**Kick-off: low overhead gantry robot with two independent arms**

Our integrators' training centres and showrooms need a gantry robot that people can watch at close range, from behind the site's own fence, and that does real handling work. It is an overhead gantry with two arms. Each arm travels along its beam, lifts, and turns its tool about the vertical. We expect 60 a year, as a middle-priced machine.

**Work**
- Payload 60 kg on each arm, both loaded at once; repeatability ±0.2 mm.
- Together the arms cover 2.5 m along the beam. Either covers 1.8 m while the other is parked.
- Tool face usable from 200 to 850 mm above the floor.
- 2.5 m/s and 4 m/s² along the beam; 1.25 m/s and 3 m/s² vertically; ±180° at 360°/s at the tool.
- Eight hours a day, indoors, 10 to 35 °C.

**Site**
- Within 4.3 m long, 1.5 m deep and 2.9 m high, at every position.
- At most 1,000 kg without the control cabinet. The floor is concrete and may be drilled.

**Interfaces**
- Tool face to ISO 9409-1-80-6-M8. Each arm ships with a small removable sign there, so that visitors see it turn.
- The cabinet is a separate project, fed with 3 x 400 V. It must plug in at floor level, and no plug may fit the wrong socket.

**Safety and service**
- A raised load stays up when power fails, and no single short circuit may release it.
- An arm that runs into the end of its travel, or into the other arm, at full speed and fully loaded must be stopped without anything coming off the beam.
- One technician must be able to change any motor without a crane.

Processes and suppliers are open.

**Design reasoning**

## What two loaded arms ask of one beam

I estimate 75 kg for a carriage with its drives and 40 kg for a ram with its wrist. With 60 kg of payload, each module weighs 175 kg.

- Along the beam: 175 kg x 4 m/s² = 700 N, before friction and rotor.
- Lifting: 100 kg x (9.81 + 3) m/s² = 1,280 N, also before friction and rotor. Hanging still: 981 N.
- Running into an end: ½ x 175 x 2.5² = 547 J, and twice that head on.

| Choice | Taken | Alternative, and why it loses |
|---|---|---|
| Frame | two carriages on one beam | a frame for each arm needs two more columns with saddles, some 450 kg, and breaks the 1,000 kg limit |
| Beam | 160 mm square tube, 6 mm wall | a 120 mm tube sags 1.6 mm instead of 0.65; a 12 mm wall adds 99 kg and reaches the mass limit |
| Linear drive | rack and pinion | a belt that breaks drops the load, whatever brake the motor has |
| Gearing | right-angle worm unit | an in-line motor is 197 mm long before its gearhead; the ram's front is only 132 mm ahead of the plate |

The sag takes both modules at mid-span: 3,434 N x 2,990³ / (48 x 210,000 x 14.1 million mm⁴) = 0.65 mm. Stiffness decides, as the bending stress is only about 15 MPa, and even the poorest weld class, 36, bears 26 MPa for good.

The columns are one welded design. The right one braces along the beam and the left one backward, so the pair is stiff both ways. The base plates take four M20 anchors each, because the gantry would tip at a few degrees on its pads alone.

## Sharing 3.3 m without passing

The end buffers' tips stand 3,300 mm apart. Two carriages of 545 mm and a 125 mm buffer between them leave 2,085 mm for each arm. Together the ram axes cover 2,755 mm.

The rams travel 780 mm, which puts the tool faces 155 to 935 mm above the floor. At the top the upright cable chain is the highest thing, at about 2.58 m.

## Rails that guide and drive

Vee rails suit a beam that needs joints, and the rack is cut into the inner edge of the same bar. Each row has three rails on a pitch of 1,201.7 mm. In the upper row, which has the rack, that is 255 teeth, and a tooth gap falls on each end, so the pitch runs on over a butt joint; 0.3 mm comes off each rail so that a mating rack piece can set it. Milled shoulders behind the rails take the rollers' push.

Four 62 mm rollers carry each slide. The two upper beam rollers, on which the carriage hangs, sit on centric pins. The other six pins are 1 mm eccentric and set the preload.

## Four equal drives

A pinion of module 1.5 with 22 teeth moves 103.7 mm a turn. At 2.5 m/s a 4:1 gearbox needs 5,787 rpm from a 6,000 rpm servo; 5:1 would need 7,234.

| | Needed | Available |
|---|---|---|
| Hold a loaded ram | 981 N | 8 Nm x 4 x 0.87 / 16.5 mm = 1,690 N |
| Lift and accelerate | 1,280 N | 4,640 N peak |
| Accelerate along the beam at top speed | 700 N | 2,320 N peak, from 11 Nm |
| Brake holding a ram | 981 N | 12 Nm x 4 / 16.5 mm = 2,910 N |

A five-start worm doesn't lock itself, so the brake is essential. The wheel is shrunk on its shaft and reverses without play. Eccentric covers turn in steps of 11.25° to take up the worm's backlash. A third bearing stands close behind the pinion, and its seat is held to 0.025 mm.

At the wrist, 1.2 Nm x 50 x 0.75 gives 45 Nm through a strain wave unit, whose own cross-roller bearing carries the tool. At 360°/s its motor turns at 3,000 rpm.

## Stopping a runaway

A motor's rotor acts like another 49 kg on the carriage (½ x 1.75 kg x 0.031² x (4 / 0.0165)²), which raises the 547 J to about 700 J, and the motor's push adds up to 4,640 N x 0.03 m = 139 J. The end buffers take 850 J over 30 mm, a mean of 28 kN. Steel sleeves round the stop's screws carry this into the rails' counterbores. The buffer between the carriages takes 1,700 J; head on it gets up to 2 x 700 J + 4,640 N x 0.05 m = 1,632 J. Both sums rest on my estimated masses, so a loaded module must be weighed before release: above 178 kg the end buffers are too small. A 300 J buffer ends each ram's way down, where moving masses, motor and weight bring 117 + 93 + 20 = 230 J, and a rubber cone its way up.

Cams trip a limit switch at both ends of the beam and of the lift. Between the carriages there is no switch, so the cabinet must watch their gap by the encoders. Slow cams begin 310 mm before both beam ends and 120 mm before the lower end of the lift.

## Materials and processes at 60 a year

This volume doesn't pay for casting tools, so most shapes come from plate, bar and tube.

| Family | Material | Process | What it asks of the shape |
|---|---|---|---|
| Columns, saddles, beam | S235 | laser or plasma cut, sawn, welded | rail seats milled after welding |
| Rails | 42CrMo4 | milled, hardened, ground | short lengths, plain section |
| Carriage plate, gearbox bodies | 6061-T6 | milled | bearing seats bored in shared set-ups |
| Ram | 6063-T6 | extruded, milled | stock on the rail seats |
| Worm, pinion shaft | 16MnCr5 | turned, teeth cut, case hardened | seats ground, teeth left unground |
| Worm wheel | phosphor bronze | turned, gaps milled singly | throat follows the worm |
| Shelves, trays, stands | DC01, S235 | laser cut, bent | one thickness each |

Servos, strain wave units, bearings, rollers, buffers, chains, switches and lubricators are bought.

## Leads, oil and plugs

Two keyed connectors stand at the foot of a cable basket. Eight leads run to each carriage through a chain with a bend radius of about 184 mm. Two go on through the upright chain and down inside the ram. The brake of each large motor has its own pair, which the cabinet must switch on both poles and which touches no other net on the distribution board. A cartridge lubricator on each shelf feeds four roller covers and two felt pinions.

## Building and servicing it

1. Weld, machine and paint the frame; level and anchor the columns; bolt on saddles and beam.
2. Fit the rails, setting each joint with the mating rack.
3. Run the carriages on from the beam's ends, set the eccentrics of their beam rollers, then fit the end stops.
4. Feed in the rams, set the eccentrics of their rollers and prop them. Fit gearboxes, stops and wrists.
5. Add shelves, chains, cables and oil lines.

A large motor weighs 10.2 kg. Holes in neck and adapter reach both coupling screws, so it comes off with its gearbox in place. For a lift motor, the ram must be propped first. The wrist's motor comes down with its ring and reducer, once the payload is off.

## Check against the brief

| Target | Verdict |
|---|---|
| 60 kg on each arm | drive force (1,280 of 4,640 N) and beam strength (15 of 26 MPa) suffice; roller and gear life to be tested |
| ±0.2 mm | to be tested; not held by arms with differing cycles until the sag is corrected |
| 2.5 m together, 1.8 m each | met: 2.755 m and 2.085 m |
| Tool face 200 to 850 mm | met: 155 to 935 mm |
| Speeds and accelerations | linear axes met by the sums above; wrist speed met at 3,000 of 6,000 rpm, and ±180° as no lead crosses the joint; its acceleration depends on the tool |
| 4.3 x 1.5 x 2.9 m | met: 3.87 x 1.33 x 2.58 m, with the cable chains' bends |
| 1,000 kg | about 903 kg (658 + 2 x 75 + 2 x 40 + 15), to be weighed; over my 800 kg allowance |
| Tool face, sign | met: six M8 on an 80 mm circle, 100 mm pilot, 50 mm recess, 8 mm pin hole; two M8 screws free the sign |
| Cabinet plugs | floor level met; keying missed: both connectors have the same key, so the arms' plugs can be swapped until coding pins are added |
| Eight hours a day, 10 to 35 °C | to be tested; the beam grows 0.000012 x 25 K x 2,755 mm = 0.83 mm, which the cabinet must correct to hold ±0.2 mm |
| Load held when power fails | met: the brake holds about three times the load |
| No release by one short | met on the gantry by separate pairs; depends on two-pole switching in the cabinet |
| Full-speed impact | bottom of the lift: energy met, 230 of 300 J; beam ends and head on: not shown, with only 1 to 4% in hand on estimated masses, to be weighed, and larger buffers fitted if they are exceeded; roller pins too thin, roller loads to be tested, catches missing; top of the lift: missed until the rubber cone is replaced |
| Motor change | met: 10.2 kg, ram propped |
| Middle price | not costed; parts and labour must be priced |

Weak spots that I must settle:

- One module's position changes the sag under the other by up to 0.3 mm. Repeatability can only hold when both repeat their cycle. For independent work the cabinet must correct each arm's height and its place along the beam, from both arms' positions and payloads, as the beam's slope also moves a lowered tool face by up to some 0.35 mm.
- In a head-on crash each carriage stops in 25 mm, and the payload alone tips it with 60 kg x 125 m/s² x 1.1 m = 8.25 kNm. That is 18.5 kN at rollers 446 mm apart, and 7.5 kN x 1.31 m / 0.317 m = 31 kN at the ram's lower ones, which may damage them and needs a test. Thicker pins must come first, as 31 kN x 11 mm / 331 mm³ = 1,030 MPa bends a 15 mm journal of 42CrMo4, which yields at 900 at most. Steel catches must keep carriage and ram on their rails if a roller breaks; they have to be worked out for this blow, which is a fifth harder than at the beam's end.
- The rubber cone faces at least 78 J from a ram at full speed, with no slow cam before it. A hydraulic buffer like the lower one must replace it: rotor and motor raise the blow to 117 + 73 = 190 J, of its 300 J. Its brackets have to be tested for about 10 kN.
- At peak torque the bronze wheel's contact pressure is an estimated 400 MPa, close to its limit of 425. The cabinet must cap the torque until the tooth contact is worked out and tested.
- Unground teeth may cost smoothness and noise; if a trial run shows it, they must be ground.
- With the ram fully down, the sign's holder clears the floor by only 23 mm, and by 3 mm if a crash uses the buffer's whole 20 mm stroke. On a less even floor it must be shortened.

## Runaway arms and swapped plugs hold up release

The model that follows still has the rubber cones, thin roller pins, no catches and two connectors keyed alike. All four must be put right before a gantry is released, as a ram could fall or the wrong arm could move. The sag correction can follow with the cabinet.

design.py (build123d, millimetres) builds the pieces and their assembly, and ends with product, the parts list, where each made piece names the folder of its shop programs. Its other words: bodies: what moves as one, the first standing still; joins: how the copies of a body hold; joints: a tree, each at 0 in the pose drawn; stops: copies that meet at the end of a range; loops: pins that close a linkage; couples: gears, screws, belts and cables; cables: drawn only; order: each copy with the way it comes from, and how far; show: about six seconds of the product at work; stands: false if it is held, hung or bolted down; mounted: what a wall, door or bench holds; yearly: how many are made in a year; spec: the ratings, loads, sizes and flows of such a product; drives: what moves each axis; tools: tool points with their payload; tolerances: datums, sizes and fits that matter, by piece. Part 1 of 4:

FILE: design.py
"""Linear gantry with two carriages on one beam, each with a ram and a wrist."""
from math import acos, atan, atan2, cos, degrees, hypot, pi, radians, sin, sqrt, tan
from typing import NamedTuple

from build123d import *


# ---------------------------------------------------------------- holes and small helpers
WAYS = {"+X": (1, 0, 0), "-X": (-1, 0, 0), "+Y": (0, 1, 0), "-Y": (0, -1, 0), "+Z": (0, 0, 1), "-Z": (0, 0, -1)}
PITCH = {3: 0.5, 4: 0.7, 5: 0.8, 6: 1, 8: 1.25, 10: 1.5, 12: 1.75, 16: 2, 20: 2.5, 24: 3}
CORE = {3: 2.5, 4: 3.3, 5: 4.2, 6: 5, 8: 6.8, 10: 8.5, 12: 10.2, 16: 14, 20: 17.5, 24: 21}
CLEARANCE = {3: 3.4, 4: 4.5, 5: 5.5, 6: 6.6, 8: 9, 10: 11, 12: 13.5, 20: 22}
COUNTERBORE = {4: 8, 5: 10, 6: 11, 8: 14, 10: 18}
LEAD_IN = 0.5  # chamfer on bores, spigots and shaft ends
SLIP = 0.04  # comes off a spigot or shaft that is pushed in by hand
CLOSE = 0.02  # comes off a shaft that must run true in its hub
SNUG = 0.01  # comes off a pilot that sets bearings in line, and off a locating pin's head
TIGHT = 0.012  # goes on a shaft under a bearing: k5
SHRINK = 0.042  # goes on the shaft under the worm wheel, which is warmed and shrunk on so that it reverses without play: r6 in an H6 bore
LOW, HIGH = (Align.CENTER, Align.CENTER, Align.MIN), (Align.CENTER, Align.CENTER, Align.MAX)
CUT = Mode.SUBTRACT


class Holes(NamedTuple):
    """Like holes: their kind (drill, tap, seat or recess), the side they are made from, and their mouths."""
    kind: str
    way: object
    at: list
    d: float
    depth: float
    through: bool = False
    screw: int = 0
    sunk: float = 0

    @property
    def out(self):
        return Vector(WAYS.get(self.way, self.way)).normalized()

    @property
    def core_depth(self):
        return self.depth + 2 * PITCH[self.d]


def tapped(way, at, size, depth, through=False):
    return Holes("tap", way, at, size, depth, through, size)


def cleared(way, at, size, depth, sunk=0):
    return Holes("drill", way, at, CLEARANCE[size], depth, True, size, sunk)


def seat(way, at, d, depth, through=False):
    return Holes("seat", way, at, d, depth, through)


def recess(way, at, d, depth, through=False):
    return Holes("recess", way, at, d, depth, through)


def drill(*tables):
    """Cuts the holes into the part being built."""
    for h in tables:
        with Locations(*[Plane(p, z_dir=h.out).location for p in h.at]):
            Cylinder(h.d / 2, h.depth, align=HIGH, mode=CUT)
            if h.kind == "tap" and not h.through:
                Cylinder(CORE[h.d] / 2, h.core_depth, align=HIGH, mode=CUT)
            if h.sunk:
                Cylinder(COUNTERBORE[h.screw] / 2, h.sunk, align=HIGH, mode=CUT)
            if h.kind == "seat":
                Cone(h.d / 2 - LEAD_IN, h.d / 2 + LEAD_IN, 2 * LEAD_IN, align=HIGH, mode=CUT)


def block(xs, ys, zs, mode=Mode.ADD):
    with Locations((min(xs), min(ys), min(zs))):
        Box(max(xs) - min(xs), max(ys) - min(ys), max(zs) - min(zs), align=(Align.MIN,) * 3, mode=mode)


def rod(d, at, way, length, mode=Mode.ADD):
    with Locations(Plane(at, z_dir=WAYS[way]).location):
        Cylinder(d / 2, length, align=LOW, mode=mode)


def outline(corners, radius=0):
    with BuildSketch() as s:
        Polygon(*corners, align=None)
        if radius:
            fillet(s.vertices(), radius)
    return s.sketch


def panel(xs, ys, radius=0):
    return outline([(xs[0], ys[0]), (xs[1], ys[0]), (xs[1], ys[1]), (xs[0], ys[1])], radius)


def rounded(wide, long, radius):
    with BuildSketch() as s:
        if radius < wide / 2:
            RectangleRounded(wide, long, radius)
        else:
            Circle(radius)
    return s.sketch


def clipped(side, corner):
    """The corners of a square with its corners cut off."""
    a, b = side / 2, side / 2 - corner
    return [(a, -b), (a, b), (b, a), (-b, a), (-a, b), (-a, -b), (-b, -a), (b, -a)]


def prism(sketch, axis, span, mode=Mode.ADD):
    """Extrudes a sketch along an axis. The sketch lies in (y, z) for X, (x, z) for Y and (x, y) for Z."""
    plane = {"X": Plane.YZ.offset(span[0]), "Y": Plane.XZ.offset(-span[0]), "Z": Plane.XY.offset(span[0])}[axis]
    extrude(plane * sketch, span[1] - span[0], dir=WAYS["+" + axis], mode=mode)


def spin(outside, inside=(), mode=Mode.ADD, x=0):
    """Revolves about Z. Both profiles are (diameter, z), with z rising."""
    inside = inside or [(0, outside[0][1]), (0, outside[-1][1])]
    revolve(Plane.XZ * outline([(x + d / 2, z) for d, z in [*outside, *inside[::-1]]]), Axis((x, 0, 0), (0, 0, 1)), mode=mode)


def groove(d, start, end, x=0):
    spin([(2 * d, start), (2 * d, end)], [(d, start), (d, end)], CUT, x)


def stepped(start, *steps, bore=False):
    """A profile from (diameter, end) steps, with a lead-in at both ends and on each shoulder's edge."""
    c, points = (-LEAD_IN if bore else LEAD_IN), []
    for k, (d, end) in enumerate(steps):
        proud = [i in (-1, len(steps)) or (d - steps[i][0]) / c > 3 for i in (k - 1, k + 1)]
        points += [(d - 2 * c, start), (d, start + LEAD_IN)] if proud[0] else [(d, start)]
        points += [(d, end - LEAD_IN), (d - 2 * c, end)] if proud[1] else [(d, end)]
        start = end
    return points


def bent(corners, thickness):
    """The section of sheet with square bends, about its middle line; the inside radius is one thickness."""
    middle = [Vector(c) for c in corners]
    left = [Vector(0, 0, thickness / 2).cross((b - a).normalized()) for a, b in zip(middle, middle[1:])]
    out = [left[0], *[a + b for a, b in zip(left, left[1:])], left[-1]]
    with BuildSketch() as s:
        Polygon(*[p + o for p, o in zip(middle, out)], *[p - o for p, o in zip(middle, out)][::-1], align=None)
        for p, o, before in zip(middle[1:-1], out[1:], middle):
            inward = o if o.dot(before - p) > 0 else -o
            for corner, radius in ((p + inward, thickness), (p - inward, 2 * thickness)):
                fillet(s.vertices().sort_by_distance(corner)[0], radius)
    return s.sketch


def circle_of(count, d, start=0):
    return [(d / 2 * cos(radians(start + 360 * k / count)), d / 2 * sin(radians(start + 360 * k / count))) for k in range(count)]


def both(a):
    return (-a, a)


def involute(module, teeth, backlash):
    """The section of a 20 degree spur gear, with a tooth on +X."""
    pitch_r = module * teeth / 2
    base, tip, root = pitch_r * cos(radians(20)), pitch_r + module, pitch_r - 1.25 * module
    roll = lambda r: tan(acos(min(base / r, 1))) - acos(min(base / r, 1))
    half = lambda r: pi / 2 / teeth - backlash / 2 / base + roll(pitch_r) - roll(r)
    polar = lambda r, a: (r * cos(a), r * sin(a))
    low = max(base, root)
    with BuildSketch() as s:
        with BuildLine():
            for k in range(teeth):
                a, step = 2 * pi * k / teeth, 2 * pi / teeth
                for side in both(1):
                    ThreePointArc(*[polar(r, a + side * half(r)) for r in (low, (low + tip) / 2, tip)])
                    if base > root:
                        Line(polar(root, a + side * half(base)), polar(base, a + side * half(base)))
                ThreePointArc(*[polar(tip, a + f * half(tip)) for f in (-1, 0, 1)])
                ThreePointArc(*[polar(root, b) for b in (a + half(low), a + step / 2, a + step - half(low))])
        make_face()
    return s.sketch


BEAM_Z = 1290  # the beam's middle above the floor; y = 0 is the rails' front face
CARRIAGE_X = (-1318, 427)  # where the rams stand
RAM_FOOT = -990  # the rams' lower ends, from the beam's middle
BUFFER_X = 1650  # the end buffers' tips
Z_RANGE = (-10, 770)
RAM_W = 110

# ---------------------------------------------------------------- columns, about the middle of their top section
COLUMN_X, COLUMN_Y, COLUMN_TURN = (-1590, 1400), 335, (-90, 0)
PAD_D, PAD_H, PAD_DIMPLE, JACK_L = 90, 25, 3, 110
BASE_X, BASE_W, BASE_Z, BASE_T = (-745, 255), 560, 45, 30
BASE_OPENING = ((-615, 135), both(170))
JACK_X, JACK_Y = (-695, 205), 235
COLUMN_TOP, COLUMN_FOOT_L, COLUMN_FOOT_W, COLUMN_H = 310, 790, 380, 915
WALL_T, WELD_GAP = 5, 0.03
CAP_W, CAP_T, CAP_BOLT, CAP_OPENING = 400, 25, 175, 275
COLUMN_Z = BASE_Z + BASE_T
CAP_Z = COLUMN_Z + COLUMN_H
LEAN = atan((COLUMN_FOOT_W - COLUMN_TOP) / 2 / COLUMN_H)
SLOPE = atan((COLUMN_FOOT_L - COLUMN_TOP) / COLUMN_H)
JACKS = tapped("+Z", [(x, y, BASE_T) for x in JACK_X for y in both(JACK_Y)], 24, BASE_T, True)
ANCHORS = cleared("+Z", [(x, 0, BASE_T) for x in JACK_X] + [(sum(JACK_X) / 2, y, BASE_T) for y in both(JACK_Y)], 20, BASE_T)
CAP_THREADS = tapped("+Z", [(x, y, CAP_T) for x in both(CAP_BOLT) for y in both(CAP_BOLT)], 20, CAP_T, True)
FOOT_HOLES = cleared("+Z", CAP_THREADS.at, 20, CAP_T)
PAD_OUTSIDE = [(PAD_D - 2, 0), (PAD_D, 1), (PAD_D, PAD_H - 3), (PAD_D - 6, PAD_H)]
PAD_SOCKET = recess("+Z", [(0, 0, PAD_H)], 24.5, PAD_DIMPLE)
JACK_WASHER = (25, 44, 4)
TAG, TAG_AT = (76, 28, 2), 770  # the tag on the brace, and how far up its slope


def wall_length(angle):
    return (COLUMN_H - WALL_T * sin(angle)) / cos(angle)


def make_levelling_pad():
    with BuildPart() as p:
        spin(PAD_OUTSIDE)
        drill(PAD_SOCKET)
    return p.part


def make_base_plate():
    with BuildPart() as p:
        prism(panel(BASE_X, both(BASE_W / 2), 8), "Z", (0, BASE_T))
        prism(panel(*BASE_OPENING, 30), "Z", (0, BASE_T), CUT)
        drill(JACKS, ANCHORS)
    return p.part


def make_column_side():
    back, high = COLUMN_TOP / 2, wall_length(LEAN)
    with BuildPart() as p:
        prism(outline([(back - COLUMN_FOOT_L, 0), (back, 0), (back, high), (-back, high)]), "Z", (0, WALL_T))
    return p.part


def make_column_wall(angle):
    """The wall between the two sides: upright at the back, sloping at the brace."""
    foot, top = (w / 2 - WALL_T * (1 + sin(angle) * tan(LEAN)) - WELD_GAP for w in (COLUMN_FOOT_W, COLUMN_TOP))
    with BuildPart() as p:
        prism(outline([(-foot, 0), (foot, 0), (top, wall_length(angle)), (-top, wall_length(angle))]), "Z", (0, WALL_T))
    return p.part


def make_column_back():
    return make_column_wall(0)


def make_column_brace():
    return make_column_wall(SLOPE)


def make_column_tag():
    with BuildPart() as p:
        prism(panel(both(TAG[0] / 2), both(TAG[1] / 2), 2), "Z", (0, TAG[2]))
    return p.part


def make_column_cap():
    with BuildPart() as p:
        prism(panel(both(CAP_W / 2), both(CAP_W / 2), 5), "Z", (0, CAP_T))
        prism(panel(both(CAP_OPENING / 2), both(CAP_OPENING / 2), 30), "Z", (0, CAP_T), CUT)
        drill(CAP_THREADS)
    return p.part


# ---------------------------------------------------------------- beam, rails and end stops; z from the beam's middle
BEAM_X, BEAM_W, BEAM_FRONT, BEAM_R = (-1900, 1803), 160, 26, 12
BEAM_WALL = 6
BEAM_REAR = BEAM_FRONT + BEAM_W
MODULE, PINION_TEETH = 1.5, 22
TOOTH_PITCH, PINION_R = pi * MODULE, MODULE * PINION_TEETH / 2
RAIL_TEETH, RAIL_T, RAIL_INNER, RAIL_FLAT, RAIL_TIP = 255, 20, 50, 25, 33
RAIL_L = RAIL_TEETH * TOOTH_PITCH
RAIL_JOINT = 0.3  # comes off each rail, so that the pitch over a joint can be set with a mating rack
RAIL_APEX = RAIL_FLAT + RAIL_T / 2  # the flanks meet at 90 degrees
RAIL_X, RAIL_HOLE, RAIL_PITCH, RAIL_END_HOLE = (-RAIL_L, 0, RAIL_L), 15, 100, 15
RAIL_SECTION = [(0, 0), (RAIL_T, 0), (RAIL_T, RAIL_FLAT), (RAIL_T - RAIL_TIP + RAIL_FLAT, RAIL_TIP), (RAIL_TIP - RAIL_FLAT, RAIL_TIP), (0, RAIL_FLAT)]
RAIL_SCREW_X = sorted([*both(RAIL_L / 2 - RAIL_END_HOLE), *[RAIL_PITCH * (k - 5.5) for k in range(12)]])
Y_RAIL_HOLES = cleared("-Y", [(x, 0, RAIL_HOLE) for x in RAIL_SCREW_X], 8, RAIL_T, 9)
RAIL_ROW = RAIL_INNER + RAIL_HOLE
# The rail seats are milled in line on the welded beam. It is longer than the mill's table and is moved along it, so each seat is as long as one rail
SEAT_Z, SEAT_T, SEAT_END_L = (46, 74), BEAM_FRONT - RAIL_T, RAIL_X[0] - RAIL_L / 2 - BEAM_X[0]
SHOULDER_H, SHOULDER_W = 2.5, RAIL_INNER - SEAT_Z[0]  # a rail's inner edge lies against a shoulder, which spaces it and takes the rollers' push
SEAT_END_X = BEAM_X[0] + SEAT_END_L / 2
SEAT_SCREW_X = [SEAT_END_X, *[c + x for c in RAIL_X for x in RAIL_SCREW_X]]
SEAT_THREADS, SEAT_END_THREAD = (tapped("-Y", [(x, RAIL_T, RAIL_ROW) for x in xs], 8, SEAT_T, True) for xs in (RAIL_SCREW_X, [0]))
NAME_PLATE, NAME_PLATE_AT = (102, 50, 1), (1553, -20)
NAME_PLATE_HOLES = cleared("+Z", [(x, 0, NAME_PLATE[2]) for x in both(NAME_PLATE[0] / 2 - 5)], 3, NAME_PLATE[2])
BEAM_EARTH = tapped("+Y", [(0, BEAM_REAR, 30)], 6, BEAM_WALL, True)  # masked when painted
BEAM_HOLES = [
    BEAM_EARTH,
    tapped("-Y", [(x, BEAM_FRONT, z) for z in both(RAIL_ROW) for x in SEAT_SCREW_X], 8, BEAM_WALL + 5, True),
    tapped("-Y", [(NAME_PLATE_AT[0] + x, BEAM_FRONT, NAME_PLATE_AT[1]) for x, _, _ in NAME_PLATE_HOLES.at], 3, BEAM_WALL, True),
    Holes("drill", "-Y", [(x, BEAM_FRONT, 0) for x in (-565, 440)], 14, BEAM_WALL, True),  # vents
]
STOP_X, STOP_ARM, STOP_BACK, STOP_T, STOP_H = RAIL_X[-1] + RAIL_SCREW_X[-2], 60, 35, 32, 152  # about its screws, which go through the rails
STOP_SCREWS = cleared("-Y", [(0, -STOP_T, z) for z in both(RAIL_ROW)], 8, STOP_T)
STOP_THREADS = tapped("+X", [(STOP_BACK, -STOP_T / 2, z) for z in both(21)], 10, STOP_BACK, True)
SLEEVE_SEATS = recess("+Y", [(0, 0, z) for z in both(RAIL_ROW)], COUNTERBORE[8], 8)  # sleeves round the screws carry the blow into the rails' counterbores
SLEEVE_L = Y_RAIL_HOLES.sunk + SLEEVE_SEATS.depth - 1
SLEEVE_OUTSIDE = stepped(0, (SLEEVE_SEATS.d - SLIP, SLEEVE_L))


class Buffer(NamedTuple):
    """A hydraulic emergency buffer. It stands on the stud of its rod, and its cylinder is the head that is struck."""
    d: float
    head: float
    length: float
    stroke: float
    joules: int
    screw: int

    @property
    def stud(self):
        return 1.5 * self.screw + 2

    @property
    def name(self):
        return f"hydraulic buffer with bellows, {self.d} x {self.length:.0f}, stroke {self.stroke}, {self.joules} J"


# Each takes its slide at full speed, with payload, rotor and the motor's peak force.
END_BUFFER = Buffer(34, 50, STOP_X - BUFFER_X, 30, 850, STOP_THREADS.screw)  # its stroke ends before the wipers' screws reach the stop's arms
CARRIAGE_BUFFER = Buffer(40, 65, 125, 50, 1700, 12)  # for both carriages head on
DROP_BUFFER = Buffer(24, 35, 65, 20, 300, 8)  # under the ram's drop stop


def make_beam():
    with BuildPart() as p:
        prism(panel((BEAM_FRONT, BEAM_REAR), both(BEAM_W / 2), BEAM_R), "X", BEAM_X)
        prism(panel((BEAM_FRONT + BEAM_WALL, BEAM_REAR - BEAM_WALL), both(BEAM_W / 2 - BEAM_WALL), BEAM_R - BEAM_WALL), "X", BEAM_X, CUT)
        drill(*BEAM_HOLES, *BEAM_CAM_THREADS)
    return p.part


def make_seat(length, threads):
    with BuildPart() as p:
        block(both((length - WELD_GAP) / 2), (RAIL_T, BEAM_FRONT), SEAT_Z)
        block(both((length - WELD_GAP) / 2), (RAIL_T - SHOULDER_H, RAIL_T), (SEAT_Z[0], RAIL_INNER))
        drill(threads)
    return p.part


def make_rail_seat():
    return make_seat(RAIL_L, SEAT_THREADS)


def make_seat_end():
    return make_seat(SEAT_END_L, SEAT_END_THREAD)


def make_rail(length, holes, toothed):
    """A vee rail. A toothed one has a gap's middle at each end, so that the pitch runs on over a butt joint."""
    with BuildPart() as p:
        prism(outline(RAIL_SECTION), "X", both((length - RAIL_JOINT) / 2))
        if toothed:
            mouth, floor = (TOOTH_PITCH / 4 + h * MODULE * tan(radians(20)) for h in (1, -1.25))
            gap = [(-mouth, 0), (-floor, 2.25 * MODULE), (floor, 2.25 * MODULE), (mouth, 0)]
            teeth = [(k * TOOTH_PITCH - length / 2 + dx, z) for k in range(round(length / TOOTH_PITCH) + 1) for dx, z in gap]
            prism(outline([(teeth[0][0], -1), *teeth, (teeth[-1][0], -1)]), "Y", (0, RAIL_T), CUT)
        drill(holes)
    return p.part


def make_y_rack_rail():
    return make_rail(RAIL_L, Y_RAIL_HOLES, True)


def make_y_plain_rail():
    return make_rail(RAIL_L, Y_RAIL_HOLES, False)


def make_end_stop():
    with BuildPart() as p:
        prism(panel((-STOP_ARM, STOP_BACK), both(STOP_H / 2), 2), "Y", (-STOP_T, 0))
        prism(panel((-2 * STOP_ARM, 0), both(RAIL_INNER), 10), "Y", (-STOP_T, 0), CUT)
        drill(STOP_SCREWS, STOP_THREADS, SLEEVE_SEATS)
    return p.part


def make_shear_sleeve():
    with BuildPart() as p:
        spin(SLEEVE_OUTSIDE, [(STOP_SCREWS.d, 0), (STOP_SCREWS.d, SLEEVE_L)])
    return p.part


def make_buffer_rod(b):
    """The rod under its bellows, with the stud."""
    folds = [(round(b.d * (0.76 if k % 2 else 0.53)), (b.length - b.head) * k / 6) for k in range(7)]
    with BuildPart() as p:
        spin([(b.screw, -b.stud), (b.screw, 0), *folds])
    return p.part


def make_buffer_head(b):
    with BuildPart() as p:
        spin(stepped(b.length - b.head, (b.d, b.length)))
    return p.part


def make_beam_cap():
    inside = BEAM_W / 2 - BEAM_WALL
    with BuildPart() as p:
        prism(panel(both(BEAM_W / 2), both(BEAM_W / 2), BEAM_R), "Z", (0, 4))
        prism(panel(both(inside - 1), both(inside - 1), BEAM_R - BEAM_WALL - 1), "Z", (-10, 0))
        for z in (-10, -7, -4):  # ribs, as the tube bends them
            prism(panel(both(inside), both(inside), BEAM_R - BEAM_WALL), "Z", (z, z + 2))
        prism(panel(both(inside - 3), both(inside - 3), 2), "Z", (-10, 0), CUT)
    return p.part


def make_name_plate():
    with BuildPart() as p:
        prism(panel(both(NAME_PLATE[0] / 2), both(NAME_PLATE[1] / 2), 4), "Z", (0, NAME_PLATE[2]))
        drill(NAME_PLATE_HOLES)
    return p.part


# ---------------------------------------------------------------- saddles, tray and cable basket
POST_W, POST_WALL, POST_R = 200, 6, 12
SADDLE_L, TABLE_Y, PLATE_T = 460, (130, 440), 12
POST_Z = CAP_Z + 2 * CAP_T
TABLE_Z = BEAM_Z - BEAM_W / 2 - PLATE_T
GUSSET, GUSSET_Y = (120, 130), 82
BEAM_PAD, UPRIGHT_T, UPRIGHT_H = (420, 100, 20), 20, 158
UPRIGHT_Y = BEAM_REAR + BEAM_PAD[2]
SADDLE_SCREWS = [(x, z) for x in (-180, 0, 180) for z in both(28)]
PAD_THREADS = tapped("+Z", [(x, z, BEAM_PAD[2]) for x, z in SADDLE_SCREWS], 12, BEAM_PAD[2], True)
UPRIGHT_HOLES = cleared("+Z", [(x, z, UPRIGHT_T) for x, z in SADDLE_SCREWS], 12, UPRIGHT_T)
TRAY_L, TRAY_Y, TRAY_W, TRAY_Z, TRAY_H, TRAY_T = 1190, 375, 200, 85, 55, 2
TRAY_X, TRAY_SCREW_X, END_SCREW_Y, RIB_X, ARM_X = (-1200, 0, 1200), (105, 295, 485), 40, 95, (-715, -485, 485, 715)
TRAY_WINDOW = (164, 132, 8)  # length, width and corner radius
TRAY_HOLES = cleared("+Z", [(s * x, y, TRAY_T) for x in TRAY_SCREW_X for s in both(1) for y in both(END_SCREW_Y)], 5, TRAY_T)
TRAY_TIES = cleared("-Y", [(x, TRAY_W / 2 - TRAY_T, 32) for x in both(10)], 5, TRAY_T)
TRAY_THREADS = tapped("+Y", [(TRAY_Y + y, TRAY_Z, PLATE_T / 2) for y in both(END_SCREW_Y)], 5, 14)
MAST_W, MAST_WALL, MAST_R, MAST_FOOT = 50, 6, 9, (130, 8)
MAST_Y = TRAY_Y + TRAY_W / 2
BASKET_W, BASKET_D, BASKET_Z, BASKET_L, BASKET_WIRE, BASKET_MESH = 140, 60, 270, 900, 4, 100
BASKET_HOLES = cleared("-Y", [(0, -BASKET_WIRE, z) for z in (150, 750)], 6, BASKET_WIRE)
SOCKET_X, SOCKET_Y, SOCKET_Z, BRACKET_T = 37, -88, 150, 4
SOCKET, SOCKET_HOOD, SOCKET_CUTOUT = (43, 140, 76), 120, (35, 112)  # heavy-duty connector, size 24B
SOCKET_SCREWS = [(x, y) for x in both(16) for y in both(65)]
SOCKET_PLATE_HOLES = cleared("-Y", [(0, -BRACKET_T, z) for z in (-25, -55)], 6, BRACKET_T)
SOCKET_PLATE_THREADS = tapped("+Z", [(c + x, SOCKET_Y + y, 0) for c in both(SOCKET_X) for x, y in SOCKET_SCREWS], 4, BRACKET_T, True)
SOCKET_HOLES = cleared("+Z", [(x, y, 6) for x, y in SOCKET_SCREWS], 4, 6)
MAST_TOP = BEAM_Z + TRAY_Z + TRAY_H - 5
MAST_EARTH = tapped("+X", [(MAST_W / 2, MAST_W / 2, 190)], 6, MAST_WALL, True)  # masked when coated
LUG_T, LUG_L, LUG_D = 1.5, 22, 7
MAST_THREADS = [
    MAST_EARTH,
    tapped("-Y", [(x, 0, BEAM_Z + TRAY_Z + z) for x, _, z in TRAY_TIES.at], 5, MAST_WALL, True),
    tapped("-Y", [(0, 0, BASKET_Z + z) for _, _, z in BASKET_HOLES.at] + [(0, 0, SOCKET_Z + z) for _, _, z in SOCKET_PLATE_HOLES.at], 6, MAST_WALL, True),
]


def make_saddle_foot():
    with BuildPart() as p:
        prism(panel(both(CAP_W / 2), both(CAP_W / 2), 5), "Z", (0, CAP_T))
        prism(panel(both(85), both(85), 30), "Z", (0, CAP_T), CUT)
        drill(FOOT_HOLES)
    return p.part


def make_saddle_post():
    with BuildPart() as p:
        for inset, mode in ((0, Mode.ADD), (POST_WALL, CUT)):
            prism(panel(both(POST_W / 2 - inset), both(POST_W / 2 - inset), POST_R - inset), "Z", (0, TABLE_Z - POST_Z), mode)
    return p.part


def make_saddle_table():
    with BuildPart() as p:
        prism(panel(both(SADDLE_L / 2), TABLE_Y, 5), "Z", (0, PLATE_T))
    return p.part


def make_saddle_gusset():
    with BuildPart() as p:
        prism(outline([(0, 0), (0, -GUSSET[1]), (6, -GUSSET[1]), (GUSSET[0], -6), (GUSSET[0], 0)]), "Z", (0, PLATE_T))
    return p.part


def make_saddle_upright():
    with BuildPart() as p:
        prism(panel(both(SADDLE_L / 2), (-BEAM_W / 2, UPRIGHT_H - BEAM_W / 2)), "Z", (0, UPRIGHT_T))
        drill(UPRIGHT_HOLES)
    return p.part


def make_saddle_rib():
    """Stiffens the upright and carries the tray."""
    front, foot = UPRIGHT_Y + UPRIGHT_T, -BEAM_W / 2
    with BuildPart() as p:
        prism(outline([(front, foot), (COLUMN_Y, foot), (TABLE_Y[1], 55), (TABLE_Y[1], TRAY_Z), (270, TRAY_Z), (front, 70)]), "Z", (0, PLATE_T))
        drill(TRAY_THREADS)
    return p.part


def make_beam_pad():
    with BuildPart() as p:
        prism(panel(both(BEAM_PAD[0] / 2), both(BEAM_PAD[1] / 2), 5), "Z", (0, BEAM_PAD[2]))
        drill(PAD_THREADS)
    return p.part


def make_tray_arm():
    with BuildPart() as p:
        prism(outline([(BEAM_REAR, -40), (TABLE_Y[1], 58), (TABLE_Y[1], TRAY_Z), (270, TRAY_Z), (BEAM_REAR, 60)]), "Z", (0, PLATE_T))
        drill(TRAY_THREADS)
    return p.part


def make_chain_tray():
    side = (TRAY_W - TRAY_T) / 2
    with BuildPart() as p:
        prism(bent([(-side, TRAY_H), (-side, TRAY_T / 2), (side, TRAY_T / 2), (side, TRAY_H)], TRAY_T), "X", both(TRAY_L / 2))
        prism(rounded(*TRAY_WINDOW), "Z", (0, TRAY_T), CUT)
        drill(TRAY_HOLES, TRAY_TIES)
    return p.part


def make_basket_post():
    with BuildPart() as p:
        for inset, mode in ((0, Mode.ADD), (MAST_WALL, CUT)):
            prism(panel(both(MAST_W / 2 - inset), (inset, MAST_W - inset), MAST_R - inset), "Z", (MAST_FOOT[1], MAST_TOP), mode)
        drill(*MAST_THREADS)
    return p.part


def make_post_foot():
    with BuildPart() as p:
        prism(panel(both(MAST_FOOT[0] / 2), both(MAST_FOOT[0] / 2), 8), "Z", (0, MAST_FOOT[1]))
        rod(20, (0, 0, 0), "+Z", MAST_FOOT[1], CUT)  # vent
    return p.part


def make_cable_basket():
    """Wire mesh tray, open to the front, with two fixing plates."""
    side, back = BASKET_W / 2, -BASKET_WIRE / 2
    with BuildPart() as p:
        for z in range(0, BASKET_L + 1, BASKET_MESH):
            prism(bent([(-side, -BASKET_D), (-side, back - 3), (side, back - 3), (side, -BASKET_D)], BASKET_WIRE), "Z", (z - 2, z + 2))
        for x, y in [(x, back) for x in (-50, -18, 18, 50)] + [(x, y) for x in both(side + 3) for y in (-BASKET_D / 2, 3 - BASKET_D)]:
            rod(BASKET_WIRE, (x, y, -10), "+Z", BASKET_L + 20)
        for _, _, z in BASKET_HOLES.at:
            block(both(17), (-BASKET_WIRE, 0), (z - 15, z + 15))
        drill(BASKET_HOLES)
    return p.part


def make_connector_plate():
    with BuildPart() as p:
        prism(bent([(-BRACKET_T / 2, -70), (-BRACKET_T / 2, -BRACKET_T / 2), (2 * SOCKET_Y + 12, -BRACKET_T / 2)], BRACKET_T), "X", both(BASKET_W / 2 + 5))
        for x in both(SOCKET_X):
            prism(Pos(x, SOCKET_Y) * rounded(*SOCKET_CUTOUT, 2), "Z", (-BRACKET_T, 0), CUT)
        drill(SOCKET_PLATE_HOLES, SOCKET_PLATE_THREADS)
    return p.part


def make_base_connector():
    """Keyed multi-pole connector in its hood."""
    with BuildPart() as p:
        wide, long = (side - 1 for side in SOCKET_CUTOUT)
        prism(rounded(*SOCKET[:2], 4), "Z", (0, 6))
        prism(rounded(SOCKET[0], SOCKET_HOOD, 6), "Z", (6, SOCKET[2]))
        prism(rounded(wide, long, 2), "Z", (-18, 0))
        prism(rounded(wide - 6, long - 6, 2), "Z", (-18, -4), CUT)
        block(both(2), (long / 2 - 6, long / 2 - 3), (-18, -4))
        drill(SOCKET_HOLES)
    return p.part


def make_earth_lug():
    """Its lead leaves toward +x."""
    with BuildPart() as p:
        rod(11, (0, 0, 0), "+Z", LUG_T)
        block((0, LUG_L / 2), both(3), (0, LUG_T))
        rod(LUG_D, (LUG_L, 0, LUG_D / 2 + 0.2), "-X", LUG_L / 2 + 2)
        rod(6.4, (0, 0, 0), "+Z", LUG_T, CUT)
    return p.part


def make_grommet(wide, long, radius, wall):
    """For a hole with round corners in a wall that lies under z = 0."""
    ring = lambda by: rounded(wide + 2 * by, long + 2 * by, radius + by)
    with BuildPart() as p:
        prism(ring(3), "Z", (0, 1.5))
        prism(ring(0), "Z", (-wall, 0))
        prism(ring(0.7), "Z", (-wall - 1.5, -wall))
        prism(ring(-2), "Z", (-wall - 1.5, 1.5), CUT)
    return p.part


# ---------------------------------------------------------------- worm gearbox, about its output axis; +y is toward the rack
CENTRES, BOX_X, BOX_Y, BOX_Z = 45, (-85, 50), 36, 60
WORM_MODULE, WORM_STARTS, WHEEL_TEETH, WORM_L, WORM_SHANK, WHEEL_W = 3, 5, 20, 36, 21, 22  # the module is the axial one
WORM_FLANK, ADDENDUM, TIP_CLEARANCE = radians(22.5), 2.5, 0.7  # straight flanks in the axial section, and stub teeth
WHEEL_D = WHEEL_TEETH * WORM_MODULE
WORM_D, WORM_LEAD = 2 * CENTRES - WHEEL_D, pi * WORM_MODULE * WORM_STARTS
WORM_TIP, WORM_ROOT = WORM_D + 2 * ADDENDUM, WORM_D - 2 * (ADDENDUM + TIP_CLEARANCE)
WHEEL_RIM, THROAT_R, ROOT_FILLET = 66, WORM_D / 2 - ADDENDUM, 1.1  # the throat wraps round the worm
WHEEL_BACKLASH, PINION_BACKLASH = 0.05, 0.08  # the wheel's with the covers' eccentrics at mid-travel
ECCENTRIC = 0.1  # of the covers' spigots; turning both covers takes up the backlash, and the spacer follows on the cover's rim
COVER_STEPS = 32  # threads under each cover, which is turned from one to the next; its eight screws take every fourth
SHIM = (45, 55, 0.5)  # DIN 988; its thickness is chosen to preload the output bearings
WORM_SHIM = (34, 40, 0.5)  # its thickness is chosen so that the neck, seated on the housing, nips the outer rings of the worm's pair
COVER_D, COVER_T, COVER_SPIGOT, COVER_CIRCLE = 96, 8, 68, 82
OUTPUT_BEARING, WORM_BEARING, TAIL_BEARING, PINION_BEARING = (30, 55, 13), (17, 40, 12), (17, 35, 10), (25, 47, 12)
OUTPUT_SEAL, INPUT_SEAL = (30, 47, 7), (15, 30, 7)
BEARING_Y, WORM_BEARING_Z, TAIL_BEARING_Z, SEAL_Z = 17, 28, -51.5, 62
NECK_D, NECK_TOP, NECK_BORE, NECK_CIRCLE = 65, 92, 46, 55
MOTOR_W, MOTOR_PILOT, MOTOR_CIRCLE, MOTOR_Z = 130, 110, 145, 126  # 130 frame servo: pilot 110, four M8 on 145
SPACER_Y, SPACER_SPIGOT = 72, 58
SHAFT_END, SHAFT_BORE, WHEEL_SEAT, PINION_Y = 46, 20, 32, (103, 121)
WHEEL_KEY, PINION_KEY = (8, 7, 25, 4), (6, 6, 50, 3.5)  # DIN 6885 A: width, height, length, depth in the shaft
WHEEL_KEY_Y, PINION_KEY_Y, KEY_FIT = -3, 14, 0.03  # keyways P9
FIN_Z, FIN_GAP, FIN_DEPTH, FIN_END = (-18, -9, 0, 9, 18), 5, 10, -52
SIDE_FIN_Z, SIDE_FIN_DEPTH, SIDE_FIN_END = range(-36, 37, 9), 4, 15
BOX_SCREWS = [(x, s * z) for x, z in ((-73, 31), (24, 50)) for s in both(1)]
NOTCH_W, HEAD_SEAT, RELIEF_W, RELIEF_Y = 16, 10, 12, 13
BOX_MOUNT = cleared("-Y", [(x, HEAD_SEAT - BOX_Y, z) for x, z in BOX_SCREWS], 8, 2 * BOX_Y - HEAD_SEAT)
COVER_THREADS = [tapped(way, [(x, y, z - ECCENTRIC) for x, z in circle_of(COVER_STEPS, COVER_CIRCLE)], 5, 10.5) for way, y in (("-Y", -BOX_Y), ("+Y", BOX_Y))]
NECK_SCREWS = circle_of(2, NECK_CIRCLE, 60) + circle_of(2, NECK_CIRCLE, -60)
OIL_PLUGS = tapped("+X", [(BOX_X[1], 0, z) for z in both(24)], 10, 13)._replace(sunk=1)
WORM_ROOM_Z = -22
TAIL_SEAT = recess("+Z", [(-CENTRES, 0, WORM_ROOM_Z)], TAIL_BEARING[1], BOX_Z + WORM_ROOM_Z, True)  # the tail bearing floats in it
HOUSING_HOLES = [
    seat("-Y", [(0, -BOX_Y, -ECCENTRIC)], COVER_SPIGOT, 2 * BOX_Y, True),
    seat("+Y", [(0, BOX_Y, -ECCENTRIC)], COVER_SPIGOT, 2 * LEAD_IN, True),
    recess("+Z", [(-CENTRES, 0, BOX_Z)], 36, BOX_Z - WORM_ROOM_Z),
    seat("+Z", [(-CENTRES, 0, BOX_Z)], WORM_BEARING[1], BOX_Z - WORM_BEARING_Z),
    TAIL_SEAT,
    seat("-Z", [(-CENTRES, 0, -BOX_Z)], TAIL_BEARING[1], 2 * LEAD_IN, True),
    tapped("+Z", [(x - CENTRES, y, BOX_Z) for x, y in NECK_SCREWS], 5, 12),
    tapped("-Y", [(x, -BOX_Y, z) for x in (-73, 42) for z in both(50)], 6, 10),
    *[tapped(way, [(x, y, z) for y in both(18) for z in both(50)], 6, 9) for way, x in zip(("-X", "+X"), BOX_X)],
    BOX_MOUNT, *COVER_THREADS, OIL_PLUGS,
    Holes("drill", "+X", OIL_PLUGS.at, CORE[10], 34, True),
]
HOUSING_SLOTS = [  # side, width, floor, and middle lines in (y, z) or (x, z)
    ("-X", FIN_GAP, BOX_X[0] + FIN_DEPTH, [((-BOX_Y - FIN_GAP, z), (BOX_Y + FIN_GAP, z)) for z in FIN_Z]),
    ("-X", RELIEF_W, BOX_SCREWS[0][0], [((-RELIEF_Y, z), (RELIEF_Y, z)) for _, z in BOX_SCREWS[:2]]),
    ("+X", FIN_GAP, BOX_X[1] - SIDE_FIN_DEPTH, [((s * (BOX_Y + FIN_GAP), z), (s * SIDE_FIN_END, z)) for s in both(1) for z in SIDE_FIN_Z]),
    ("-Y", FIN_GAP, FIN_DEPTH - BOX_Y, [((BOX_X[0], z), (FIN_END, z)) for z in FIN_Z]),
    ("-Y", NOTCH_W, HEAD_SEAT - BOX_Y, [((BOX_X[0] - 10, z), (x + 14, z)) if x < 0 else ((x, 1.4 * z), (x, z)) for x, z in BOX_SCREWS]),
]
COVER_INSIDE = BEARING_Y - BOX_Y  # the cover's z = 0 lies on the housing
RING_CORD, RING_Z, GROOVE_W = 2.5, -4.5, 3.4
RING_GROOVE = (64, RING_Z - GROOVE_W / 2, RING_Z + GROOVE_W / 2)
COVER_RIM = stepped(0, (COVER_D - SNUG, COVER_T))
COVER_PLUG = stepped(COVER_INSIDE, (COVER_SPIGOT - SNUG, 0))[:2] + [(COVER_SPIGOT - SNUG, 0)]
SHIM_Z, DISH_Z = COVER_INSIDE + OUTPUT_BEARING[2], COVER_T - 2
COVER_BORE = stepped(COVER_INSIDE, (OUTPUT_BEARING[1], SHIM_Z + SHIM[2]), (OUTPUT_SEAL[1], DISH_Z), (62, COVER_T), bore=True)
COVER_SCREWS = cleared("+Z", [(x + ECCENTRIC, y, COVER_T) for x, y in circle_of(8, COVER_CIRCLE)], 5, COVER_T, 5)
SPANNER_HOLES = Holes("drill", "+Z", [(x, y, COVER_T) for x, y in circle_of(2, COVER_CIRCLE, -22.5)], 4, 4)  # the cover is turned by them
WORM_NUT_Z = WORM_BEARING_Z + 2 * WORM_BEARING[2]
WORM_THREAD = (17, 1, WORM_NUT_Z + 1.5, SEAL_Z - 2)  # M17 x 1, from, to
WORM_RELIEF = (15.5, WORM_NUT_Z - 0.5, WORM_THREAD[2])
WORM_NUT = (WORM_THREAD[0], 28, 5)  # DIN 981 KM3
WORM_OUTSIDE = stepped(TAIL_BEARING_Z - 1, (TAIL_BEARING[0] + TIGHT, TAIL_BEARING_Z + TAIL_BEARING[2]), (WORM_SHANK, WORM_BEARING_Z),
                       (WORM_BEARING[0] + TIGHT, WORM_RELIEF[1]), (WORM_THREAD[0], WORM_THREAD[3]), (INPUT_SEAL[0], NECK_TOP))
WHEEL_HUB = 44
WHEEL_INSIDE = stepped(-BEARING_Y, (WHEEL_SEAT, WHEEL_W / 2), bore=True)
WHEEL_KEYWAY = WHEEL_SEAT / 2 + WHEEL_KEY[1] - WHEEL_KEY[3] + 0.3
SHAFT_OUTSIDE = stepped(-SHAFT_END, (OUTPUT_BEARING[0] + TIGHT, 0.5 - BEARING_Y), (WHEEL_SEAT + SHRINK, WHEEL_W / 2), (37, BEARING_Y), (OUTPUT_BEARING[0] + TIGHT, SHAFT_END))
SHAFT_INSIDE = stepped(-SHAFT_END, (SHAFT_BORE, SHAFT_END), bore=True)
SHAFT_KEYWAY = SHAFT_BORE / 2 + PINION_KEY[1] - PINION_KEY[3] + 0.3
PINION_TAIL = 3 - SHAFT_END
PINION_STEPS = [(SHAFT_BORE - SLIP, SHAFT_END), (PINION_BEARING[0] - 0.5, SPACER_Y), (PINION_BEARING[0] + TIGHT, SPACER_Y + PINION_BEARING[2]), (27.5, PINION_Y[0])]
PINION_OUTSIDE = stepped(PINION_TAIL, *PINION_STEPS)[:-2] + [PINION_STEPS[-1]]
PINION_THREAD = tapped("-Z", [(0, 0, PINION_TAIL)], 8, 20)
WASHER_D, WASHER_T = 24, 6
WASHER_OUTSIDE = stepped(0, (WASHER_D, WASHER_T))
WASHER_INSIDE = [(CLEARANCE[8], 0), (CLEARANCE[8], WASHER_T - 4.5), (18, WASHER_T)]
SPACER_WAISTS, WAIST_Y = [((-110, -40), both(22)), ((35, 75), both(40))], 49
RIM_SEAT = seat("-Y", [(0, BOX_Y, 0)], COVER_D, COVER_T + 1)
PINION_SEAT = recess("-Y", [(0, BOX_Y + RIM_SEAT.depth, 0)], PINION_BEARING[1], SPACER_Y + PINION_BEARING[2] - BOX_Y - RIM_SEAT.depth, True)  # the pinion's bearing floats in it
SPACER_HOLES = [
    RIM_SEAT, PINION_SEAT,
    seat("+Y", [(0, SPACER_Y + PINION_BEARING[2], 0)], PINION_BEARING[1], 2 * LEAD_IN, True),
    cleared("+Y", [(x, SPACER_Y, z) for x, z in BOX_SCREWS], 8, SPACER_Y - BOX_Y),
]
COUPLING_D, COUPLING_Z, HUB_L, SPIDER_BORE, SLIT = 40, (71, 121), 17, 20, 1.5  # jaw coupling, size 19 in the short form
KEY_HOLE = 9  # passes the head of a clamp screw
CLAMP_Y, CLAMP_Z = 13, (COUPLING_Z[0] + HUB_L / 2, COUPLING_Z[1] - HUB_L / 2)  # a key reaches both screws from the worm's side, which is free on Y and on Z
CLAMP_SCREWS = [cleared("-X", [(-COUPLING_D / 2, CLAMP_Y, z)], 5, COUPLING_D / 2, COUPLING_D / 2 - 6) for z in CLAMP_Z]
CLAMP_THREADS = tapped("-X", [(SLIT / 2, CLAMP_Y, z) for z in CLAMP_Z], 5, 17, True)
NECK_FOOT = WORM_NUT_Z + WORM_SHIM[2]
NECK_SPIGOT, NECK_CORD, NECK_RING_Z = 3, 2, NECK_FOOT + 3.6
NECK_GROOVE = (37, NECK_RING_Z - 0.7 * NECK_CORD, NECK_RING_Z + 0.7 * NECK_CORD)
NECK_OUTSIDE = stepped(NECK_FOOT, (WORM_BEARING[1] - SLIP, BOX_Z), (NECK_D - SLIP, NECK_TOP + NECK_SPIGOT))
NECK_INSIDE = stepped(NECK_FOOT, (33, SEAL_Z - 1), (INPUT_SEAL[1], SEAL_Z + INPUT_SEAL[2] + 1), (NECK_BORE, NECK_TOP + NECK_SPIGOT), bore=True)
NECK_HOLES = [cleared("+Z", [(x, y, NECK_TOP + NECK_SPIGOT) for x, y in NECK_SCREWS], 5, NECK_TOP + NECK_SPIGOT - BOX_Z),
              Holes("drill", "-X", [(-NECK_D / 2, CLAMP_Y, CLAMP_Z[0])], KEY_HOLE, 20, True)]  # reaches the coupling's clamp screw
ADAPTER_SCREWS = cleared("+Z", [(x, y, MOTOR_Z) for x, y in NECK_SCREWS], 5, MOTOR_Z - NECK_TOP, 16)
ADAPTER_HOLES = [
    seat("-Z", [(0, 0, NECK_TOP)], NECK_D, NECK_SPIGOT),
    seat("+Z", [(0, 0, MOTOR_Z)], MOTOR_PILOT, 5),
    recess("+Z", [(0, 0, MOTOR_Z)], 42, MOTOR_Z - NECK_TOP, True),
    tapped("+Z", [(x, y, MOTOR_Z) for x, y in circle_of(4, MOTOR_CIRCLE, 45)], 8, 16),
    ADAPTER_SCREWS,
    Holes("drill", "-X", [(-MOTOR_W / 2, CLAMP_Y, CLAMP_Z[1])], KEY_HOLE, 56, True),  # reaches the coupling's clamp screw
]


def slot(a, b, width):
    with BuildSketch() as s:
        SlotCenterPoint((Vector(a) + Vector(b)) / 2, b, width)
    return s.sketch


def mill_slots(*tables):
    for way, width, floor, lines in tables:
        face = {"-X": BOX_X[0], "+X": BOX_X[1], "-Y": -BOX_Y}[way]
        for a, b in lines:
            prism(slot(a, b, width), way[1], sorted((face, floor)), CUT)


def make_gearbox_housing():
    with BuildPart() as p:
        block(BOX_X, both(BOX_Y), both(BOX_Z))
        mill_slots(*HOUSING_SLOTS)
        drill(*HOUSING_HOLES)
    return p.part


def make_output_cover():
    with BuildPart() as p:
        spin(COVER_RIM)
        spin(COVER_PLUG, x=ECCENTRIC)
        groove(*RING_GROOVE, x=ECCENTRIC)
        spin(COVER_BORE, mode=CUT)
        drill(COVER_SCREWS, SPANNER_HOLES)
    return p.part


def worm_section():
    """The worm cut square to its axis: straight flanks in the axial section are spirals here. A gap lies on +X."""
    half_gap = lambda d: (WORM_LEAD / WORM_STARTS / 4 + (d - WORM_D) / 2 * tan(WORM_FLANK)) * 2 * pi / WORM_LEAD
    polar = lambda d, a: (d / 2 * cos(a), d / 2 * sin(a))
    with BuildSketch() as s:
        with BuildLine():
            for k in range(WORM_STARTS):
                a, step = 2 * pi * k / WORM_STARTS, 2 * pi / WORM_STARTS
                for side in both(1):
                    ThreePointArc(*[polar(d, a + side * half_gap(d)) for d in (WORM_ROOT, (WORM_ROOT + WORM_TIP) / 2, WORM_TIP)])
                ThreePointArc(*[polar(WORM_ROOT, a + f * half_gap(WORM_ROOT)) for f in (-1, 0, 1)])
                ThreePointArc(*[polar(WORM_TIP, b) for b in (a + half_gap(WORM_TIP), a + step / 2, a + step - half_gap(WORM_TIP))])
        make_face()
    return s.sketch


def twisted(section, length, turn):
    """Right-handed teeth about z = 0."""
    start = Pos(0, 0, -length / 2) * Rot(0, 0, -turn / 2) * section.face()
    return Solid.extrude_linear_with_rotation(start, (0, 0, -length / 2), (0, 0, length), turn)


def make_worm():
    with BuildPart() as p:
        spin(WORM_OUTSIDE)
        add(twisted(worm_section(), WORM_L, 360 * WORM_L / WORM_LEAD))
        groove(*WORM_RELIEF)
    return p.part


def make_worm_nut():
    bore, outside, high = WORM_NUT
    with BuildPart() as p:
        spin([(outside - 4, 0), (outside, 1.2), (outside, high)], [(bore, 0), (bore, high)])
        with PolarLocations(outside / 2, 4):
            Box(4, 4, high, align=LOW, mode=CUT)
    return p.part


def gap_root(z):
    """The radius of the wheel's root at that height, where it follows the worm's tip."""
    return CENTRES - sqrt((WORM_TIP / 2 + TIP_CLEARANCE) ** 2 - z * z)


def gap_flank(z, r, side):
    """How far round the wheel, at that height and radius, the worm's thread sweeps as the two turn together. The gap's middle lies on +X."""
    tip, pitch_r = WORM_TIP / 2 + TIP_CLEARANCE, WHEEL_D / 2
    straight = lambda at: pi * WORM_MODULE / 4 + WHEEL_BACKLASH / 2 - (at - WORM_D / 2) * tan(WORM_FLANK)
    corner = tip - ROOT_FILLET * (1 - sin(WORM_FLANK))

    def half_thread(at):
        if at < corner:
            return straight(at)
        return straight(corner) - ROOT_FILLET * cos(WORM_FLANK) + sqrt(max(ROOT_FILLET ** 2 - (at - tip + ROOT_FILLET) ** 2, 0))

    def swept(turn):
        x = CENTRES - r * cos(turn)
        return side * (turn * pitch_r - r * sin(turn) + WORM_LEAD / 2 / pi * atan2(z, x)) + half_thread(hypot(x, z))

    in_mesh = acos(min(gap_root(z) / r, 1))
    return side * max(swept(in_mesh * k / 100) for k in range(-100, 101)) / pitch_r


def gap_points(z, side):
    """One flank of a tooth gap at that height, from the root to beyond the rim."""
    radii = [gap_root(z) + (WHEEL_RIM / 2 + 0.3 - gap_root(z)) * (k / 12) ** 2 for k in range(13)]
    return [Vector(r, 0, z).rotate(Axis.Z, degrees(gap_flank(z, r, side))) for r in radii]


def tooth_gap():
    sections = []
    for z in range(-WHEEL_W // 2 - 1, WHEEL_W // 2 + 2, 2):
        left, right = (gap_points(z, side) for side in both(1))
        flanks = [Edge.make_spline(points, parameters=list(range(len(points)))) for points in (left, right)]
        outside = (left[-1] + right[-1]) / 2
        sections.append(Wire([Edge.make_line(left[0], right[0]), *flanks, Edge.make_three_point_arc(left[-1], outside + (2, 0, 0), right[-1])]))
    return Solid.make_loft(sections)

def make_worm_wheel():
    """Throated, with flanks that are the envelope of the worm's thread, so that the two touch along lines. A tooth lies on +X."""
    with BuildPart() as p:
        Cylinder(WHEEL_RIM / 2, WHEEL_W)
        Torus(CENTRES, THROAT_R, mode=CUT)
        with PolarLocations(0, WHEEL_TEETH, 180 / WHEEL_TEETH):
            add(tooth_gap(), mode=CUT)
        rod(WHEEL_HUB, (0, 0, -BEARING_Y), "+Z", BEARING_Y)
        spin(WHEEL_INSIDE, mode=CUT)
        block((0, WHEEL_KEYWAY), both(WHEEL_KEY[0] / 2), both(BEARING_Y), CUT)
    return p.part


def key_outline(key, z=0, tight=0):
    with BuildSketch() as s:
        with Locations((0, z)):
            SlotOverall(key[2], key[0] - tight, rotation=90)
    return s.sketch


def make_hollow_shaft():
    """The wheel's key lies on +X, the pinion shaft's on +Y."""
    with BuildPart() as p:
        spin(SHAFT_OUTSIDE, SHAFT_INSIDE)
        prism(key_outline(WHEEL_KEY, WHEEL_KEY_Y, KEY_FIT), "X", (WHEEL_SEAT / 2 - WHEEL_KEY[3], WHEEL_SEAT), CUT)
        block(both(PINION_KEY[0] / 2), (0, SHAFT_KEYWAY), both(SHAFT_END), CUT)
    return p.part


def make_pinion_shaft():
    with BuildPart() as p:
        spin(PINION_OUTSIDE)
        prism(involute(MODULE, PINION_TEETH, PINION_BACKLASH), "Z", PINION_Y)
        prism(key_outline(PINION_KEY, PINION_KEY_Y, KEY_FIT), "Y", (SHAFT_BORE / 2 - PINION_KEY[3], SHAFT_BORE), CUT)
        drill(PINION_THREAD)
    return p.part


def make_key(key):
    with BuildPart() as p:
        prism(key_outline(key), "X", (0, key[1]))
    return p.part


def make_draw_washer():
    with BuildPart() as p:
        spin(WASHER_OUTSIDE, WASHER_INSIDE)
    return p.part


def make_gearbox_spacer():
    with BuildPart() as p:
        block(BOX_X, (BOX_Y, SPACER_Y), both(BOX_Z))
        rod(SPACER_SPIGOT - SLIP, (0, SPACER_Y, 0), "+Y", PINION_BEARING[2])
        chamfer(p.edges().group_by(Axis.Y)[-1], LEAD_IN)
        for xs, zs in SPACER_WAISTS:
            prism(panel(xs, zs, 10), "Y", (WAIST_Y, SPACER_Y), CUT)
        drill(*SPACER_HOLES)
    return p.part


def make_motor_neck():
    with BuildPart() as p:
        spin(NECK_OUTSIDE, NECK_INSIDE)
        groove(*NECK_GROOVE)
        drill(*NECK_HOLES)
    return p.part


def make_motor_adapter():
    with BuildPart() as p:
        prism(outline(clipped(MOTOR_W, 6)), "Z", (NECK_TOP, MOTOR_Z))
        drill(*ADAPTER_HOLES)
    return p.part


def make_coupling():
    """Two slit clamping hubs, whose jaws hold a preloaded spider."""
    low, high = COUPLING_Z
    a, b = low + HUB_L, high - HUB_L
    with BuildPart() as p:  # jaws and spider are drawn as one ring
        spin([(COUPLING_D, low), (COUPLING_D, a), (COUPLING_D - 1, a), (COUPLING_D - 1, b), (COUPLING_D, b), (COUPLING_D, high)],
             [(INPUT_SEAL[0], low), (INPUT_SEAL[0], a), (SPIDER_BORE, a), (SPIDER_BORE, b), (BIG.shaft, b), (BIG.shaft, high)])
        for span in ((low, a), (b, high)):
            block(both(SLIT / 2), (0, COUPLING_D), span, CUT)
        drill(*CLAMP_SCREWS, CLAMP_THREADS)
    return p.part


# ---------------------------------------------------------------- servo motors, about the flange's face; the plugs point to -x
class Servo(NamedTuple):
    frame: float
    flange: float
    pilot: float
    circle: float
    screw: int
    shaft: float
    shaft_l: float
    brake: float  # where the brake's housing ends
    body: float
    cap: float
    rotor: float
    plugs: dict  # height of each socket


BIG = Servo(MOTOR_W, 12, MOTOR_PILOT, MOTOR_CIRCLE, 8, 19, 32, 55, 155, 42, 62, {"encoder": 181, "power": 136, "brake": 24})
SMALL = Servo(60, 6, 50, 70, 5, 14, 30, 26, 82, 28, 28, {"encoder": 100.5, "power": 62})
SHAFT_FLAT = 1
PLUG_D, PLUG_L, PLUG_THREAD = 16, 38, 12  # M12 x 1 circular connector
ELBOW_D, ELBOW_L, ELBOW_DROP, ELBOW_THREAD = 30, 48, 55, 23  # M23 x 1 power connector


def servo_holes(s):
    return cleared("+Z", [(x, y, s.flange) for x, y in circle_of(4, s.circle, 45)], s.screw, s.flange)


def socket_x(s, name):
    """How far a socket's shoulder stands from the motor's axis."""
    return s.frame * (0.34 if name == "encoder" else 0.52)


def takes_elbow(s, name):
    return s is BIG and name == "power"


def socket_thread(s, name):
    at = (-socket_x(s, name), 0, s.plugs[name])
    return {"male": True, "d": ELBOW_THREAD if takes_elbow(s, name) else PLUG_THREAD, "pitch": 1, "from": at, "to": (at[0] - 8, 0, at[2])}


def add_socket(s, name, d, depth):
    at = (-socket_x(s, name), 0, s.plugs[name])
    rod(d, at, "+X", depth)
    rod(socket_thread(s, name)["d"], at, "-X", 8)


def octagon(width):
    return outline(clipped(width, width * 0.29), width / 40)


def make_servo_case(s):
    wall, room = s.frame / 14, s.frame * 0.82
    with BuildPart() as p:
        prism(outline(clipped(s.frame, s.frame / 20)), "Z", (0, s.flange))
        rod(s.pilot - SLIP, (0, 0, 0), "-Z", 3)
        prism(octagon(s.frame - 6), "Z", (s.flange, s.brake))
        prism(octagon(s.frame - 2), "Z", (0.75 * s.brake, s.brake - 2))  # the end shield's rim, under the seam
        prism(octagon(s.frame - 2), "Z", (s.brake, s.body))
        lug, high = s.frame / 16, 1.8 * s.flange
        prism(outline([(-1.5 * lug, s.flange), (1.5 * lug, s.flange), (lug, high), (-lug, high)]), "Y", both(s.frame / 2))
        for name in s.plugs.keys() - {"encoder"}:
            add_socket(s, name, ELBOW_D + 4 if takes_elbow(s, name) else PLUG_D + 2, s.frame / 16)
        rod(room, (0, 0, s.flange), "+Z", s.body - s.flange - wall, CUT)
        rod(s.shaft + 6.1, (0, 0, -3), "+Z", s.body + 3, CUT)
        drill(servo_holes(s))
    return p.part


def make_servo_winding(s):
    with BuildPart() as p:
        spin([(s.frame * 0.82, z) for z in (s.brake, s.body - s.frame / 8)], [(s.rotor + 1.5, z) for z in (s.brake, s.body - s.frame / 8)])
    return p.part


def make_servo_brake(s):
    with BuildPart() as p:  # coil, springs and armature
        spin([(s.frame * 0.82, z) for z in (s.flange, s.brake * 0.7)], [(s.shaft + 8, z) for z in (s.flange, s.brake * 0.7)])
    return p.part


def make_servo_rotor(s):
    """Shaft, brake disc, magnet drum and encoder disc."""
    journal, disc, code = s.shaft + 6, s.brake * 0.7 + 0.3, s.body + s.cap * 0.3
    steps = [(s.shaft, -s.shaft_l, -3), (journal, -3, disc), (s.frame * 0.7, disc, disc + 3), (journal, disc + 3, s.brake + 2), (s.rotor, s.brake + 2, s.body - s.frame / 8),
             (journal, s.body - s.frame / 8, s.body), (s.shaft / 2, s.body, code), (s.frame * 0.36, code, code + 1)]
    with BuildPart() as p:
        spin([(d, z) for d, *span in steps for z in span])
        if s is SMALL:
            block((-s.shaft, SHAFT_FLAT - s.shaft / 2), both(s.shaft), (-s.shaft_l, -4), CUT)
    return p.part


def make_servo_encoder(s):
    """The encoder's board with its reader, on a ring that stands on the end shield."""
    board = s.body + s.cap * 0.3 + 3
    with BuildPart() as p:
        spin([(s.frame * 0.46, s.body), (s.frame * 0.46, board + 1.6)], [(s.frame * 0.42, s.body), (s.frame * 0.42, board), (0, board), (0, board + 1.6)])
        block(both(s.frame / 12), both(s.frame / 12), (board + 1.6, board + 3.6))
    return p.part


def make_servo_cap(s):
    skirt, shoulder, top = s.body + s.cap / 7, s.body + s.cap * 0.36, s.body + s.cap
    with BuildPart() as p:
        prism(octagon(s.frame), "Z", (s.body, skirt))
        loft([Pos(0, 0, skirt) * octagon(s.frame), Pos(0, 0, shoulder) * octagon(s.frame * 0.7)])
        loft([Pos(0, 0, z) * octagon(s.frame * share) for z, share in ((shoulder, 0.64), (top - s.cap / 8, 0.6), (top, 0.54))], ruled=True)
        for x, y in circle_of(2, s.frame * 0.64, 90):
            rod(s.frame / 14, (x, y, shoulder + s.cap / 5), "+Z", s.cap, CUT)  # flutes
        add_socket(s, "encoder", PLUG_D + 2, s.frame / 14)
        rod(s.frame * 0.5, (0, 0, s.body), "+Z", s.cap - 3, CUT)
    return p.part
